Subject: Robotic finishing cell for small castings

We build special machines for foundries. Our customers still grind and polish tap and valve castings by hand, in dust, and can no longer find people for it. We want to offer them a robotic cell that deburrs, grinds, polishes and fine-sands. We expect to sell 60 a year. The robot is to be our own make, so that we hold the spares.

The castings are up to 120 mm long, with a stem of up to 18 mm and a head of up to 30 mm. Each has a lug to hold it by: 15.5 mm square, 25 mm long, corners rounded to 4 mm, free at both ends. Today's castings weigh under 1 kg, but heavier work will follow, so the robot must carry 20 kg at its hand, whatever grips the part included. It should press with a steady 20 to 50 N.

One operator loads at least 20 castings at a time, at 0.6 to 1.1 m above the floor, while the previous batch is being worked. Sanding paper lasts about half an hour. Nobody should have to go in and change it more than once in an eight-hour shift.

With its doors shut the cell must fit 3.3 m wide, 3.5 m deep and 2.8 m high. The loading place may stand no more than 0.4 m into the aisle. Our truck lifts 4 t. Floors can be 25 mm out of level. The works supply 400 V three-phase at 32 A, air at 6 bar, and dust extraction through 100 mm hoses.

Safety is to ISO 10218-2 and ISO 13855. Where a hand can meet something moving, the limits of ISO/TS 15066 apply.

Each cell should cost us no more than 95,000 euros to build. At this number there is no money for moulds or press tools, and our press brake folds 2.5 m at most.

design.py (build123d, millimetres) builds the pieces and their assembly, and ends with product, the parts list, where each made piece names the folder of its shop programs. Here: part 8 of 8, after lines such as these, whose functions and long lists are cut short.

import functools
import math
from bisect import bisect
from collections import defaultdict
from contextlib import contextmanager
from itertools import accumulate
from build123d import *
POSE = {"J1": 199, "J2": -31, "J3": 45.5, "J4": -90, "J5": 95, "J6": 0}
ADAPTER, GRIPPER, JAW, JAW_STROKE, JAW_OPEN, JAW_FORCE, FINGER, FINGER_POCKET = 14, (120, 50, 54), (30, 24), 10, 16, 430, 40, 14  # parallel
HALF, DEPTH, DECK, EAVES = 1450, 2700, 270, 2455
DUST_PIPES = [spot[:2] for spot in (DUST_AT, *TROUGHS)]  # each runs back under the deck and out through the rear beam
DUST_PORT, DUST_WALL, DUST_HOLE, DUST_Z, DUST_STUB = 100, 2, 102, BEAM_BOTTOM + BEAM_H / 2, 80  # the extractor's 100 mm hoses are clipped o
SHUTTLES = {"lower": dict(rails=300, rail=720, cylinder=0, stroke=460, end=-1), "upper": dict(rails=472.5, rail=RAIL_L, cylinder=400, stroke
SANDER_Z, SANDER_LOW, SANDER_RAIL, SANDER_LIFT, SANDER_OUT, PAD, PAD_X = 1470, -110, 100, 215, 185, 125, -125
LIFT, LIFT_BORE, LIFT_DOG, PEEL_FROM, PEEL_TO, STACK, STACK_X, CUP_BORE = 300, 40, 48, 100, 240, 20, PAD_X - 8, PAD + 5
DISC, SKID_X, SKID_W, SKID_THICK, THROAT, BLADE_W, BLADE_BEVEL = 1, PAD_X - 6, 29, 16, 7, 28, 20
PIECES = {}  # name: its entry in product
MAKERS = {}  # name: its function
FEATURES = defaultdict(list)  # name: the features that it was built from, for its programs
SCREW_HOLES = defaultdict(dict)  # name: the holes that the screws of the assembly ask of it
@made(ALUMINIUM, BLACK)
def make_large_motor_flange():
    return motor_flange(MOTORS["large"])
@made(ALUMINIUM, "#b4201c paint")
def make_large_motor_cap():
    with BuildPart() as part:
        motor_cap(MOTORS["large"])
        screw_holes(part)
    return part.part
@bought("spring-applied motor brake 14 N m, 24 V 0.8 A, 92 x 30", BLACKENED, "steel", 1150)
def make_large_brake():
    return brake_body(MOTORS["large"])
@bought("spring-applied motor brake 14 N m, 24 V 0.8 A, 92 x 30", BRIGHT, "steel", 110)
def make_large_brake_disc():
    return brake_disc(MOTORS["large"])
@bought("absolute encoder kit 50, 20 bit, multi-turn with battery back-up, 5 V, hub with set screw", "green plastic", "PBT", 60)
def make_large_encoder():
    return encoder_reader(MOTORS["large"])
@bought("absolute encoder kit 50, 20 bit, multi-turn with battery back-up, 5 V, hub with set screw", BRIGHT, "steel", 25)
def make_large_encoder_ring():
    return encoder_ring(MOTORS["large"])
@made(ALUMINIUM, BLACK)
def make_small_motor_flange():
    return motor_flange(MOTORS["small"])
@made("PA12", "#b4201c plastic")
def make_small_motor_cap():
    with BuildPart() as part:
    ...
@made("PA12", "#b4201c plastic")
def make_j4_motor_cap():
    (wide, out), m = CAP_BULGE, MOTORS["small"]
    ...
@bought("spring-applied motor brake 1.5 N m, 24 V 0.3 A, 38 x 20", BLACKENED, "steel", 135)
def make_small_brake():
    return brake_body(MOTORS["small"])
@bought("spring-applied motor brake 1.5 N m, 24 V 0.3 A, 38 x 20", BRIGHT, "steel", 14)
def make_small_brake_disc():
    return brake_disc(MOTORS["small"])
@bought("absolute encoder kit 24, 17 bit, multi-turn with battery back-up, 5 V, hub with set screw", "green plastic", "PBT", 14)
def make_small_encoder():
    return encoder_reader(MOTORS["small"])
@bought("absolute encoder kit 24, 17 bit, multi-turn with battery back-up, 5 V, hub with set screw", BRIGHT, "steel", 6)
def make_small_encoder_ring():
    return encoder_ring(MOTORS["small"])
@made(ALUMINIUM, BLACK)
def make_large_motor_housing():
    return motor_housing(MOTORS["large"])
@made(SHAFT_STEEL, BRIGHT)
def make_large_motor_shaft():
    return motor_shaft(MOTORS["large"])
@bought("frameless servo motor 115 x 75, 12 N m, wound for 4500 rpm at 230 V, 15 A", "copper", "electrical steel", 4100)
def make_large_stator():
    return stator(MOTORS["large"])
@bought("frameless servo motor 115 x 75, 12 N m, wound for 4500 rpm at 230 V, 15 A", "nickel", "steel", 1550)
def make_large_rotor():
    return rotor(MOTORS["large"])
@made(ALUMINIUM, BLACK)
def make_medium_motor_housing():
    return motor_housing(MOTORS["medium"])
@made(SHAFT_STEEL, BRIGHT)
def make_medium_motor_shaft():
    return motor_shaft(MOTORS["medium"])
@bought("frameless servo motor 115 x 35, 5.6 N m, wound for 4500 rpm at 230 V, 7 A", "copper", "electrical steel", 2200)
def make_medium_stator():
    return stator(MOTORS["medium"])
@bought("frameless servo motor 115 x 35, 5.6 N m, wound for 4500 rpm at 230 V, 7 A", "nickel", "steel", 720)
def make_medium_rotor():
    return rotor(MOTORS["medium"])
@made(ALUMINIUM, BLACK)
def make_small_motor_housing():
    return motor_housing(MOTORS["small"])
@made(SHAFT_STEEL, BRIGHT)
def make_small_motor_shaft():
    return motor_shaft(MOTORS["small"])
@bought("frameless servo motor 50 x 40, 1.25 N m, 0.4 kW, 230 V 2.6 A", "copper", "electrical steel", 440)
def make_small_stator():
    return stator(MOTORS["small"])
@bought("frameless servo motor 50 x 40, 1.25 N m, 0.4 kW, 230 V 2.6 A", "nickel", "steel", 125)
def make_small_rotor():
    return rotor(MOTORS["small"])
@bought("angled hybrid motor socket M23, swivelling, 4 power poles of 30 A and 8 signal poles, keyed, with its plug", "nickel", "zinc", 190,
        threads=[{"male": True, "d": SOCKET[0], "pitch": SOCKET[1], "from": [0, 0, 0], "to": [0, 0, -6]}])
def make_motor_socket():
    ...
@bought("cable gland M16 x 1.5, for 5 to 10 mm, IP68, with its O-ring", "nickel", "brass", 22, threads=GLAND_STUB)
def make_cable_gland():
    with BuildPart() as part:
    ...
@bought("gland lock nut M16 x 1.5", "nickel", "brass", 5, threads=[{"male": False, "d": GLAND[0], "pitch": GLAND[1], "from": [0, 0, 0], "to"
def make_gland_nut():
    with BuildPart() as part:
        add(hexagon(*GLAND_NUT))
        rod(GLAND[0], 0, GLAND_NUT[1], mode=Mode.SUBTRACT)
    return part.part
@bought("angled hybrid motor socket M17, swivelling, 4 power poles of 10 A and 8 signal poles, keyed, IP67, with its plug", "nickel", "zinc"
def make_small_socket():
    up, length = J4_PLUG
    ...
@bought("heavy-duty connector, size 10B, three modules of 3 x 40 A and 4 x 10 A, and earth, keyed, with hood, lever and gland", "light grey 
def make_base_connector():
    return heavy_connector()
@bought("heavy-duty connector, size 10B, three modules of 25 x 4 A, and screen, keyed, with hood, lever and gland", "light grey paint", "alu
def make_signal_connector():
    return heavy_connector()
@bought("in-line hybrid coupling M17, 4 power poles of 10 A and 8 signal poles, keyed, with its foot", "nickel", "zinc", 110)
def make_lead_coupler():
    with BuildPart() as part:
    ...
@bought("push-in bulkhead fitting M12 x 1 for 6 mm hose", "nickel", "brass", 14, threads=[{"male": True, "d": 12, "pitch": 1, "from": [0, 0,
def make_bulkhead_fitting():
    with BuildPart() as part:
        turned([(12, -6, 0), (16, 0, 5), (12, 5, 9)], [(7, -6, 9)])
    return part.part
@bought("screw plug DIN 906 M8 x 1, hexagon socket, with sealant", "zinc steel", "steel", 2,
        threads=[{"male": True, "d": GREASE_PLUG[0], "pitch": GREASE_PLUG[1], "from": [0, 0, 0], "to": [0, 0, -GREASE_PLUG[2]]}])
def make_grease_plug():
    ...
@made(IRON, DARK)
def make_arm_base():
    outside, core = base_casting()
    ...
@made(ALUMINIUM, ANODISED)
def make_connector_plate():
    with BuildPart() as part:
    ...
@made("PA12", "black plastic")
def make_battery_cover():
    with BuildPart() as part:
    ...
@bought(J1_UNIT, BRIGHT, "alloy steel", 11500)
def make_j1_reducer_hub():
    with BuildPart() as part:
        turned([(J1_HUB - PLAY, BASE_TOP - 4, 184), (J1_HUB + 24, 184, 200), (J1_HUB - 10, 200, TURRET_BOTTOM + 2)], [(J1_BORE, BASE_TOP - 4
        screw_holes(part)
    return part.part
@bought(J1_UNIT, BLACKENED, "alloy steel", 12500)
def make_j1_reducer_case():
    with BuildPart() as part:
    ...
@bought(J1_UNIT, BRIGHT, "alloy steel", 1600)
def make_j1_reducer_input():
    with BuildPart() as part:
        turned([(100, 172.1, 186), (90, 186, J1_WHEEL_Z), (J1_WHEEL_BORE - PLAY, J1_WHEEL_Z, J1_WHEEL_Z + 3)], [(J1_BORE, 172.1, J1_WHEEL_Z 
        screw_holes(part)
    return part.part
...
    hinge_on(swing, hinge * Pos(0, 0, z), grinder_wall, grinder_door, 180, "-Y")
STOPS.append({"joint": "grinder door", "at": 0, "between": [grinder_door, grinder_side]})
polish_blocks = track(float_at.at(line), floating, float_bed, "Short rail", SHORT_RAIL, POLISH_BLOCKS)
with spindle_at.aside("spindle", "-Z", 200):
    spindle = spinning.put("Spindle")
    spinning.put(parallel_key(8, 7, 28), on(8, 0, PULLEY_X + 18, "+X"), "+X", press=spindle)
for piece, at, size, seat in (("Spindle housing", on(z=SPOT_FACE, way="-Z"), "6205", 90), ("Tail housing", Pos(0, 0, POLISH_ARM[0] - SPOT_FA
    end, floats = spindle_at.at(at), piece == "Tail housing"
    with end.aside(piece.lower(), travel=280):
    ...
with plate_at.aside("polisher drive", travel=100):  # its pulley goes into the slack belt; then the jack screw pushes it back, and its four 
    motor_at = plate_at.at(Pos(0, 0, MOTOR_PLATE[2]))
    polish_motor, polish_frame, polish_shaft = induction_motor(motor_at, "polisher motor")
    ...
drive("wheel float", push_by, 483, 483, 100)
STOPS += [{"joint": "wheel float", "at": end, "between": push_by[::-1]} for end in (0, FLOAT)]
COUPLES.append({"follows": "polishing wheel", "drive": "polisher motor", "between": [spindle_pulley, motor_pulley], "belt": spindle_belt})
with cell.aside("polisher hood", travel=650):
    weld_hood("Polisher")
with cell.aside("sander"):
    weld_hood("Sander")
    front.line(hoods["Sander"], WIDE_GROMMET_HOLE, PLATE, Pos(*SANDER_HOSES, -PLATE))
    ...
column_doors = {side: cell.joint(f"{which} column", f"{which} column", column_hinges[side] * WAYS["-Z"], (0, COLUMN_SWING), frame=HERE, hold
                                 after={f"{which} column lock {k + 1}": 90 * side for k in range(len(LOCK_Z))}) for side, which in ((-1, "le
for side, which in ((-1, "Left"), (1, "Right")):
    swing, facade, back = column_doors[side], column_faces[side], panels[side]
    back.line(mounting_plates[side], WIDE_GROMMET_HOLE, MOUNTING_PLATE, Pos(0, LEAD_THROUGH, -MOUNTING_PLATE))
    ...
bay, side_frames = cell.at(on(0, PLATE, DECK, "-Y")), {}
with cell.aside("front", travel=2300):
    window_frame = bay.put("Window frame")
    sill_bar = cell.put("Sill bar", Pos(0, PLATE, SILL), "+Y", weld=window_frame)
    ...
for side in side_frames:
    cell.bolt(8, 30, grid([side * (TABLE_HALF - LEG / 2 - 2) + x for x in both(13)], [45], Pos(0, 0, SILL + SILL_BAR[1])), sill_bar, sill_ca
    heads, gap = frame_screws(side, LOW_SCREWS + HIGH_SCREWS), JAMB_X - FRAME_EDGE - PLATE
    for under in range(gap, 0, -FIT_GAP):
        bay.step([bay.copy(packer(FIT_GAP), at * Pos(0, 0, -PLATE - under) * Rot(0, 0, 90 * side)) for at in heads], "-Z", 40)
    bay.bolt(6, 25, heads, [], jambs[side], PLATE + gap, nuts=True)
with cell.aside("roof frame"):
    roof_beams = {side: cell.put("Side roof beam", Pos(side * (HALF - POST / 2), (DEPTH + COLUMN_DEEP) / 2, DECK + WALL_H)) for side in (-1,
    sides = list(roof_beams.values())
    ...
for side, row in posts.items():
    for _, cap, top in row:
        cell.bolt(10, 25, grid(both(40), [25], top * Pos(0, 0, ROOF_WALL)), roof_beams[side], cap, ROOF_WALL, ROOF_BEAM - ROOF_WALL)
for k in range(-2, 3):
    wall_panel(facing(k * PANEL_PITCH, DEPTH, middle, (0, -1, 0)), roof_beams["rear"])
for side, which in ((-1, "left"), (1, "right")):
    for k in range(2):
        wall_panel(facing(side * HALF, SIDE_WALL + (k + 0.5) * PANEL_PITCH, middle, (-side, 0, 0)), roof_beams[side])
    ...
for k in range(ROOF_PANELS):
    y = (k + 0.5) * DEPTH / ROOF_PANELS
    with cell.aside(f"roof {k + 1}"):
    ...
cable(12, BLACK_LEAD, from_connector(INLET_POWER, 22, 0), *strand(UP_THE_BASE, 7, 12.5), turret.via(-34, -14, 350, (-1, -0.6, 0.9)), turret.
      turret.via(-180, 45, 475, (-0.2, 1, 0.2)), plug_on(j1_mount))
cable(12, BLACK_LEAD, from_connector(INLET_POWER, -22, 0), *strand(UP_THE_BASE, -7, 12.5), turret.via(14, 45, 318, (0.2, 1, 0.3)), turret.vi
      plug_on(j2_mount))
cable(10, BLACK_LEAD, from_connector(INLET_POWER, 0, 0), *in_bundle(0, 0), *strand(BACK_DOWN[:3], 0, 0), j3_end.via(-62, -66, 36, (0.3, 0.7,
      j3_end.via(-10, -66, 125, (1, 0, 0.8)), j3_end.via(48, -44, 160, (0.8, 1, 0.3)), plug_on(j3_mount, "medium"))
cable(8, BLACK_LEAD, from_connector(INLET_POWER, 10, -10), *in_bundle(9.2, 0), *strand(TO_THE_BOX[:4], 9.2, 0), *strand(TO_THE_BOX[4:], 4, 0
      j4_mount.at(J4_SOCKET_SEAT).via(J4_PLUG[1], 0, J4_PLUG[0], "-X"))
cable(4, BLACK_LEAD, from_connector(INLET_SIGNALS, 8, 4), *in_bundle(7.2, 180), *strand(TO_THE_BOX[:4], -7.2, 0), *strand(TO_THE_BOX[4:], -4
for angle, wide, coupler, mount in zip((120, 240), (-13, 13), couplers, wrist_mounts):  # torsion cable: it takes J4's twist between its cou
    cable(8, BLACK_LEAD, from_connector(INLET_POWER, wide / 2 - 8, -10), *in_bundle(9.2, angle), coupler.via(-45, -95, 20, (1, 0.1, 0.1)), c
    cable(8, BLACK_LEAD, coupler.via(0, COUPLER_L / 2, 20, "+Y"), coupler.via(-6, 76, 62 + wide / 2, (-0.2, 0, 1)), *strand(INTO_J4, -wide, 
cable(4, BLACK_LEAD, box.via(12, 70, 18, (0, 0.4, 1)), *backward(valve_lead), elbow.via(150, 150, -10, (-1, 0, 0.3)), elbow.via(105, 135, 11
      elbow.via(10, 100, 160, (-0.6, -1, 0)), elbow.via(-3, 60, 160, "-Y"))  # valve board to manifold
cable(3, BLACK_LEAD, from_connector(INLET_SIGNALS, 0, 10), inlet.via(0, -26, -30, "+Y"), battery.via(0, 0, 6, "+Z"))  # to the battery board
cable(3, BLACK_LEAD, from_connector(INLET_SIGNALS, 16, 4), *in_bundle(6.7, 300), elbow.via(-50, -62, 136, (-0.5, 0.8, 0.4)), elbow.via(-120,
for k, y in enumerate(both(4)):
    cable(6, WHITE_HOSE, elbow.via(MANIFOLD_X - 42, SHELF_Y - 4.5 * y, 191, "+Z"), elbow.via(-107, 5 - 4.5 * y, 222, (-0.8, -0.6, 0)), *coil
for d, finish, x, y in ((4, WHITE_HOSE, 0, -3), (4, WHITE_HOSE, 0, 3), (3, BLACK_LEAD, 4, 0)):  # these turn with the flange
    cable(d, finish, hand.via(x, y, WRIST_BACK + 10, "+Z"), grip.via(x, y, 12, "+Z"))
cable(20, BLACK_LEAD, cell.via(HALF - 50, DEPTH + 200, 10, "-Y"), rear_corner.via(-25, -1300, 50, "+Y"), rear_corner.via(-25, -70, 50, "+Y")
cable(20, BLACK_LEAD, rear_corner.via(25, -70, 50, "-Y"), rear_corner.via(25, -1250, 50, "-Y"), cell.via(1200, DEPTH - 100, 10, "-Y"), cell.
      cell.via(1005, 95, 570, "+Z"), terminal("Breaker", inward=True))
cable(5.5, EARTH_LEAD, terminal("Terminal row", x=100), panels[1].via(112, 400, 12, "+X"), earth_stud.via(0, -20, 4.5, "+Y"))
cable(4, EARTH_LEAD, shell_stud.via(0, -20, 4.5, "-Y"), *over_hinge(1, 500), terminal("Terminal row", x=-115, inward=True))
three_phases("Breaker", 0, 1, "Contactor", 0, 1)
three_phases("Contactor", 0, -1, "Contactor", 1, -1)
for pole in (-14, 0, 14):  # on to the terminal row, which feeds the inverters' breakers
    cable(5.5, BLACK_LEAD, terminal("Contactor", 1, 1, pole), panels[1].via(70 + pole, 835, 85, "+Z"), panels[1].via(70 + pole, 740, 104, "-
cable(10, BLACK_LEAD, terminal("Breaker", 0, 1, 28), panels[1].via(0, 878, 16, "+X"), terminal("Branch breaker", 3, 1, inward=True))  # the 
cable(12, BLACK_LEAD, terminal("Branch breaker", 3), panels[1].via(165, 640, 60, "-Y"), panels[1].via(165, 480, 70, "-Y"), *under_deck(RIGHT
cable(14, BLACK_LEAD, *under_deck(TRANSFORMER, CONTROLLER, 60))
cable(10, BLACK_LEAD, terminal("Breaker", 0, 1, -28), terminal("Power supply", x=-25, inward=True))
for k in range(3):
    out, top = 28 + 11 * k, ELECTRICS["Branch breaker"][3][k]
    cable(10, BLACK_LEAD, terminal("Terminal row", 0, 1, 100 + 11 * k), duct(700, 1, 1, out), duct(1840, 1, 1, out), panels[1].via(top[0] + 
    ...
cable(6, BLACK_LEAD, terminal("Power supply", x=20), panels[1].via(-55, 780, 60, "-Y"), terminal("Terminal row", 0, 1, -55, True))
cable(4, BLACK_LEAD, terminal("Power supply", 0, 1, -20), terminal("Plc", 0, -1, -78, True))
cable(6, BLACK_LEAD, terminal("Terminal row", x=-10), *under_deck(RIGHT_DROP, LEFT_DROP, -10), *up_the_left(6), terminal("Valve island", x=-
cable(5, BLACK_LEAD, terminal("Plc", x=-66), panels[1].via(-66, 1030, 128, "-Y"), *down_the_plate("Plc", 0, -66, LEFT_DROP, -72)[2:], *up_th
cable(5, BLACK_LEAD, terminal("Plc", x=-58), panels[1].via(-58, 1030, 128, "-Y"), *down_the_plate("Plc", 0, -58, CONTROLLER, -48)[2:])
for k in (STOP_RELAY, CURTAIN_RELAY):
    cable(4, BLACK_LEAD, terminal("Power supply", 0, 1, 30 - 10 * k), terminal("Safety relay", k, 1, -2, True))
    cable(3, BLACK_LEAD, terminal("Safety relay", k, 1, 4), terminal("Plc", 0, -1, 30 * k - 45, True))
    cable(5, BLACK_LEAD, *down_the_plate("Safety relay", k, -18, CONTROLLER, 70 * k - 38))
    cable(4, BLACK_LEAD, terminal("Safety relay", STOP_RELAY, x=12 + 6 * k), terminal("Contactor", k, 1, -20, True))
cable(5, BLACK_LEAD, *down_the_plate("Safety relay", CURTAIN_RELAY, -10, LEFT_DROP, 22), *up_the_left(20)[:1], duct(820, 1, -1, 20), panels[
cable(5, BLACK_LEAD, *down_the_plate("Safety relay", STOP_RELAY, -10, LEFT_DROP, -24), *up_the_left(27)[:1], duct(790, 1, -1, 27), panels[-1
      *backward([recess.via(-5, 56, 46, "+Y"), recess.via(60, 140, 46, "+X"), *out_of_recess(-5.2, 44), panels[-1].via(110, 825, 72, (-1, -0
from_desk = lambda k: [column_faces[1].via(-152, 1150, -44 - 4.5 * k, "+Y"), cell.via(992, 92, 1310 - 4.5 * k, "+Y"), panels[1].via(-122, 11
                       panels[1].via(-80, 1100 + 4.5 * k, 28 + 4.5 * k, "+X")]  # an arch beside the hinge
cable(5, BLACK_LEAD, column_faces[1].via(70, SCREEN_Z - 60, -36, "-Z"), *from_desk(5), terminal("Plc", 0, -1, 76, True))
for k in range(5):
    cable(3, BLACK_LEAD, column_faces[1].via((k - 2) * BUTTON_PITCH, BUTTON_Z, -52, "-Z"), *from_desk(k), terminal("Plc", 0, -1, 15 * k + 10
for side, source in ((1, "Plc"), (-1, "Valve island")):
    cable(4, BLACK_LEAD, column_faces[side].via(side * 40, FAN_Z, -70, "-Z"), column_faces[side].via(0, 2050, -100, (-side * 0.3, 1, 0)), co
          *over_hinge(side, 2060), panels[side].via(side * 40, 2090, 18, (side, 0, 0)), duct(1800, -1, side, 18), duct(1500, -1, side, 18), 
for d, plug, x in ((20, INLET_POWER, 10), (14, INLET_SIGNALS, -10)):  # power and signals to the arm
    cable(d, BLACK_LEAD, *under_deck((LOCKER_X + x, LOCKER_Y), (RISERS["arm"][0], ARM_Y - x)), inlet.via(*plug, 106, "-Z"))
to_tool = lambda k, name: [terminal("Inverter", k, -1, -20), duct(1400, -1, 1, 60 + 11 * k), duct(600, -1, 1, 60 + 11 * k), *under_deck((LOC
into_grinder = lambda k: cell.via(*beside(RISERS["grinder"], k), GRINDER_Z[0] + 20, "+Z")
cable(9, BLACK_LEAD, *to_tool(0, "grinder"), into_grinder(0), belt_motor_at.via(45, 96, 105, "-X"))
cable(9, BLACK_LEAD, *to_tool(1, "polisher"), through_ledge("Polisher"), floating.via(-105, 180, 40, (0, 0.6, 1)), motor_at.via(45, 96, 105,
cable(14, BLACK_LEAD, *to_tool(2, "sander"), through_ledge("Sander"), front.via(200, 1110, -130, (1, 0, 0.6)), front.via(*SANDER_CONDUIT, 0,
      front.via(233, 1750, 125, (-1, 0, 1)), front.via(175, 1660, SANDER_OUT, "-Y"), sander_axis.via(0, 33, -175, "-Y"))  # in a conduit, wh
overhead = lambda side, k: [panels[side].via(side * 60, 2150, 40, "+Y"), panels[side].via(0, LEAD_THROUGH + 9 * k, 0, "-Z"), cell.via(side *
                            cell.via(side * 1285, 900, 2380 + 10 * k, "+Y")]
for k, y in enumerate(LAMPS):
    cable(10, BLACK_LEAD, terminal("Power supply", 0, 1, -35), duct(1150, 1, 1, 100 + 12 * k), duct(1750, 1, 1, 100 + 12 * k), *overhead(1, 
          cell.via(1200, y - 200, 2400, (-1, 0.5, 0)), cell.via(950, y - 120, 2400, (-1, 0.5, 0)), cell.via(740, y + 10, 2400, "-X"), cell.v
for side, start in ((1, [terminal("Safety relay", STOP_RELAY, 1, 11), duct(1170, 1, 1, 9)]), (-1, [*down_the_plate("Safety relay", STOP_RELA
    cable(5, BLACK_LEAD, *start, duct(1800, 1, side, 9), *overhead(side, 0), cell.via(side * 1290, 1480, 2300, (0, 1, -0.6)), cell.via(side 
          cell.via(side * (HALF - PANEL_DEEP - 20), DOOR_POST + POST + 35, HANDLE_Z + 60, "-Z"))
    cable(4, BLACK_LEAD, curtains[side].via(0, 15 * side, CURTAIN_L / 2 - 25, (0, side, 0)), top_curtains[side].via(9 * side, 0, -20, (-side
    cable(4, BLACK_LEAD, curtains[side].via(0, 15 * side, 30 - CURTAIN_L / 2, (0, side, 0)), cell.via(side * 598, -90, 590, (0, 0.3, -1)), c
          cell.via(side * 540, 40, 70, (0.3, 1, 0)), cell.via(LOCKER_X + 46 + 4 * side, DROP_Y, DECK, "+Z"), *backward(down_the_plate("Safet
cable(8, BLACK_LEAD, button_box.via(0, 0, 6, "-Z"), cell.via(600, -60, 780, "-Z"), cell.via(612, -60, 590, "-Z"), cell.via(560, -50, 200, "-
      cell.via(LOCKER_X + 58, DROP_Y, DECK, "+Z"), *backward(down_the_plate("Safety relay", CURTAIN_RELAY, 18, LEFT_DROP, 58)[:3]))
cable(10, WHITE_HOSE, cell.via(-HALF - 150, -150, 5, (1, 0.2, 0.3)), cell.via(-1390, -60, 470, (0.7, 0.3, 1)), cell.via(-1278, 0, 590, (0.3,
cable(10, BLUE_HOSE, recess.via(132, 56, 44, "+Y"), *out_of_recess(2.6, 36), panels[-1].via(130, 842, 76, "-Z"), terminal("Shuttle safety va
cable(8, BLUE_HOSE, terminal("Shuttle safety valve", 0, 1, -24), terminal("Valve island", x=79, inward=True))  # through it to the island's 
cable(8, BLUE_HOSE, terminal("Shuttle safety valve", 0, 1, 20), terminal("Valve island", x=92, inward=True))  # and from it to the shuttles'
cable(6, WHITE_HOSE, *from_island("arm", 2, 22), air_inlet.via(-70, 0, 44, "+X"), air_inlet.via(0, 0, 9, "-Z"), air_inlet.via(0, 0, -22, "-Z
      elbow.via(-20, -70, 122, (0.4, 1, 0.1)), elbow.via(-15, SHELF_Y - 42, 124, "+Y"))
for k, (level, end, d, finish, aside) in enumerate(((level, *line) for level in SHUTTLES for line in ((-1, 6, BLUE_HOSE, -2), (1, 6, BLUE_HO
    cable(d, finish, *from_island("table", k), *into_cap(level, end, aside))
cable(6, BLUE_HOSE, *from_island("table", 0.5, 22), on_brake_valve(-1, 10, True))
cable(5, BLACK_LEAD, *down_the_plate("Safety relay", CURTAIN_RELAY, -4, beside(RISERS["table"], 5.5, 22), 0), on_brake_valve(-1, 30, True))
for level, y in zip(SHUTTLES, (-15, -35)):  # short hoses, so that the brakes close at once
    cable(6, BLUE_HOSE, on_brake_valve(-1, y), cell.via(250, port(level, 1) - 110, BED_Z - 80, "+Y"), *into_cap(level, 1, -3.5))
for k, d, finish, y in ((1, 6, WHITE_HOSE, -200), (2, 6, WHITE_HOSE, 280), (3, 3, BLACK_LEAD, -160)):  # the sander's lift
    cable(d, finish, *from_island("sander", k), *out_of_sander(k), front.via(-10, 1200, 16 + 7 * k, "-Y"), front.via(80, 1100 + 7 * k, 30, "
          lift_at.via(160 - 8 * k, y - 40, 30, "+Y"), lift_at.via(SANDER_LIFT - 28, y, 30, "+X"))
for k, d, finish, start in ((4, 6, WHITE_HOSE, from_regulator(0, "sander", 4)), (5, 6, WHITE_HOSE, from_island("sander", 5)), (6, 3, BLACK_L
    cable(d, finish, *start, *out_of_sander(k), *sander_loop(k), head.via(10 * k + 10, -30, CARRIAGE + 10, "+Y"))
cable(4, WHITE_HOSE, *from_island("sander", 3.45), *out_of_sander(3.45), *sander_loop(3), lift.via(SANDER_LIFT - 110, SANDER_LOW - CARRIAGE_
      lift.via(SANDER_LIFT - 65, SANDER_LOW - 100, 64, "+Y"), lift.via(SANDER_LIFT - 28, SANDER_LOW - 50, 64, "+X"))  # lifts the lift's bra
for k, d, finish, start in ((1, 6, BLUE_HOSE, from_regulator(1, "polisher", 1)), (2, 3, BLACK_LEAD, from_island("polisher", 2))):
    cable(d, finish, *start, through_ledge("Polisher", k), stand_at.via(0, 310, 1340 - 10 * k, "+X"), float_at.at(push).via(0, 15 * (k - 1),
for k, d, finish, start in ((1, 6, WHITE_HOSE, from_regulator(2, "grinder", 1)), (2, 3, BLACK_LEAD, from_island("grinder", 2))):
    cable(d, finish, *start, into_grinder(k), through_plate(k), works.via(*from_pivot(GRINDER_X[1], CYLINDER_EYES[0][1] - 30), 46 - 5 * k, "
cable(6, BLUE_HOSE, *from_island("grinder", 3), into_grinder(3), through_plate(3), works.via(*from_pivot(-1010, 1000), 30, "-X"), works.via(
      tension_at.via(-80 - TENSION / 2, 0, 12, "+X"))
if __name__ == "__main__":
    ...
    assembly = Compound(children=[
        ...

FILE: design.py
        PLACES["Touch screen"][0] * make_touch_screen(),  # Touch screen-1
        PLACES["Selector"][0] * make_selector(),  # Selector-1
        PLACES["Reset button"][0] * make_reset_button(),  # Reset button-1
        PLACES["Stop button"][0] * make_stop_button(),  # Stop button-1
        PLACES["Start button"][0] * make_start_button(),  # Start button-1
        PLACES["Emergency stop"][0] * make_emergency_stop(),  # Emergency stop-1

        PLACES["Robot controller"][0] * make_robot_controller(),  # Robot controller-1
        PLACES["Right locker"][0] * make_right_locker(),  # Right locker-1
        PLACES["Window frame"][0] * make_window_frame(),  # Window frame-1
        PLACES["Sill bar"][0] * make_sill_bar(),  # Sill bar-1
        *[place * make_mullion() for place in PLACES["Mullion"]],  # Mullion
        PLACES["Left side frame"][0] * make_left_side_frame(),  # Left side frame-1
        PLACES["Right side frame"][0] * make_right_side_frame(),  # Right side frame-1
        PLACES["Window pane"][0] * make_window_pane(),  # Window pane-1
        *[place * make_side_pane() for place in PLACES["Side pane"]],  # Side pane
        *[place * MAKERS["Packer 4"]() for place in PLACES["Packer 4"]],  # Packer 4
        *[place * make_side_roof_beam() for place in PLACES["Side roof beam"]],  # Side roof beam
        *[place * make_cross_roof_beam() for place in PLACES["Cross roof beam"]],  # Cross roof beam
        *[place * make_beam_cleat() for place in PLACES["Beam cleat"]],  # Beam cleat
        *[place * make_roof_rib() for place in PLACES["Roof rib"]],  # Roof rib
        *[place * make_wall_panel() for place in PLACES["Wall panel"]],  # Wall panel
        *[place * make_wall_rib() for place in PLACES["Wall rib"]],  # Wall rib
        *[place * make_panel_header() for place in PLACES["Panel header"]],  # Panel header
        *[place * make_door_stop() for place in PLACES["Door stop"]],  # Door stop
        *[place * make_guard_switch() for place in PLACES["Guard switch"]],  # Guard switch
        *[place * make_door() for place in PLACES["Door"]],  # Door
        *[place * make_door_stile() for place in PLACES["Door stile"]],  # Door stile
        *[place * make_door_rail() for place in PLACES["Door rail"]],  # Door rail
        *[place * make_door_pane() for place in PLACES["Door pane"]],  # Door pane
        *[place * make_door_handle() for place in PLACES["Door handle"]],  # Door handle
        *[place * make_guard_actuator() for place in PLACES["Guard actuator"]],  # Guard actuator
        *[place * MAKERS["One-way screw M5x16"]() for place in PLACES["One-way screw M5x16"]],  # One-way screw M5x16
        *[place * make_roof_panel() for place in PLACES["Roof panel"]],  # Roof panel
        *[place * make_tube_lamp() for place in PLACES["Tube lamp"]],  # Tube lamp
    ])

    for name, holes in SCREW_HOLES.items():  # the tapped holes of bought units
        tapped = [f for f in FEATURES[name] if f["kind"] == "tapped"]
        if "bought" in PIECES[name] and tapped:
            PIECES[name]["threads"] = PIECES[name].get("threads", []) + [
                {"male": False, "d": f["d"], "pitch": f["pitch"], "from": rounded_off(f["at"].position), "to": rounded_off((f["at"] * Pos(0, 0, -f["thread"])).position)} for f in tapped]
    bodies = defaultdict(list)
    for name, (_, owner) in COPIES.items():
        bodies[owner].append(name)

    arm_at = lambda *angles: dict(zip(POSE, angles))

    product = {
        "name": "Robotic deburring, grinding and polishing cell",
        "yearly": 60,
        "pieces": {name: PIECES[name] for name in PLACES},
        "bodies": bodies,
        "joins": JOINS,
        "joints": JOINTS,
        "couples": COUPLES,
        "drives": DRIVES,
        "stops": STOPS,
        "loops": LOOPS,
        "bends": BENDS,
        # Supply: 400 V, 3 phases, neutral and earth, 32 A, through the lockable main switch and the main breaker. The power supply and the transformer's breaker are fed from there,
        # the inverters' breakers through two contactors of 40 A in series.
        # Earth: from the terminal row's bar to a stud on the welded frame and one on the right column's door, and a core in every motor's cable.
        # 400 V: three inverters of 2.2 kW and 5.5 A (belt motor 4.6 A, polisher motor 4.6 A, sanding spindle 2 A), each behind its 10 A breaker, with its own cable under the deck.
        # 230 V, 12.5 A, from the 5 kVA transformer behind the fourth breaker: the controller's amplifier, 30 A peak for J1 and J2, 14 A for J3, 5.2 A for J4 to J6.
        # Each servo has one hybrid cable, with its phases from the base's power connector (40 A poles for J1 to J3, 10 A for J4 to J6), and its brake (24 V, from the controller)
        # and its encoder (5 V; 3.6 V from the battery board) from the signal connector. The jaw switches reach the controller through the rotary union's slip ring.
        # 24 V, 20 A, from the power supply's fused outputs: PLC, touch panel, both safety relays, valve island, safety valves, regulators, valve board, guard locks, two fans and two lamps, 9 A in all.
        # The stop relay takes the emergency stop and both guard locks. At once it opens the dump valve, which exhausts every air drive and lets the lift's brake close, stops the arm
        # through the controller's safety board (brakes on, torque off), and starts the inverters' quick stop of 3 s. After 5 s it takes their torque off, drops both contactors and frees the guard locks.
        # The curtain relay takes the long and the short curtain bars, and the button box resets it. While it is open, the brake valve under the table lets both shuttles' brakes close,
        # the shuttle safety valve exhausts their cylinders, whose valves have an exhaust centre, and the safety board keeps the arm out of the zone over the table; arm and tools go on working behind it.
        # The PLC reads the buttons and both relays, sets the inverters over RS-485, and has a bus cable each to the controller and to the valve island, whose node reads end switches and float sensors.
        # Air, 6 bar: air set with its dump valve, then the valve island's two zones (the shuttles, behind their sealed regulator of 2.5 bar; shuttle brakes, lift, lift brake, belt tension, the sander float's return, the floats' regulators, and the
        # arm's manifold, whose check valves keep the gripper shut).
        "cables": CABLES,
        "order": ORDER[0],
        "tools": [{"on": gripper, "at": grip.point(0, 0, GRIPPER[2] + 2 + FINGER - FINGER_POCKET), "payload_kg": 20}],
        "show": [
            {"move": {**arm_at(35.5, 18, 4, 90, -41, -35.5), **{f"{level} shuttle": -s["end"] * s["stroke"] for level, s in SHUTTLES.items()}, "sanding pad": 1440}, "seconds": 1.9},  # a full pallet comes in
            {"move": {**arm_at(35.5, 25.5, 10, 90, -55, -35.5), "sander lift": PEEL_FROM}, "seconds": 0.4},
            {"move": {"jaw": JAW_STROKE, "other jaw": JAW_STROKE, "sander float": PAD_X - SKID_X - DISC}, "seconds": 0.3},
            {"move": {**arm_at(35.5, 15, -2, 90, -33, -35.5), "sander lift": PEEL_TO}, "seconds": 0.5},  # meanwhile the sander's old disc is peeled off
            {"move": {**arm_at(-27, 28, 9, 77, -133, 90), "belt drive": 720, "sander float": 0}, "seconds": 1.1},  # to the belt
            {"move": {"J6": 270, "belt float": -4, "belt drive": 2160, "sander lift": LIFT}, "seconds": 0.6},
            {"move": {**arm_at(-10, 8, -10, 0, -30, 180), "belt float": 0, "polisher motor": 720, "sander float": PAD_X - STACK_X}, "seconds": 0.7},  # the pad takes a new disc
            {"move": {**arm_at(-14, 16, -15, -9, -34, 90), "polisher motor": 1440, "sander float": 0}, "seconds": 0.4},  # to the polishing wheel
            {"move": {"J6": -90, "wheel float": 10, "polisher motor": 2880}, "seconds": 0.6},
        ],
        "spec": {"grams": 3000000, "volts": 400, "watts": 11000,
                 "flows": [{"of": "air", "bar": 0, "in": [x, y, DECK - 5], "out": [x, DEPTH + DUST_STUB - 10, DUST_Z], "bore": 90} for x, y in DUST_PIPES]},  # dust, to the extractor
    }
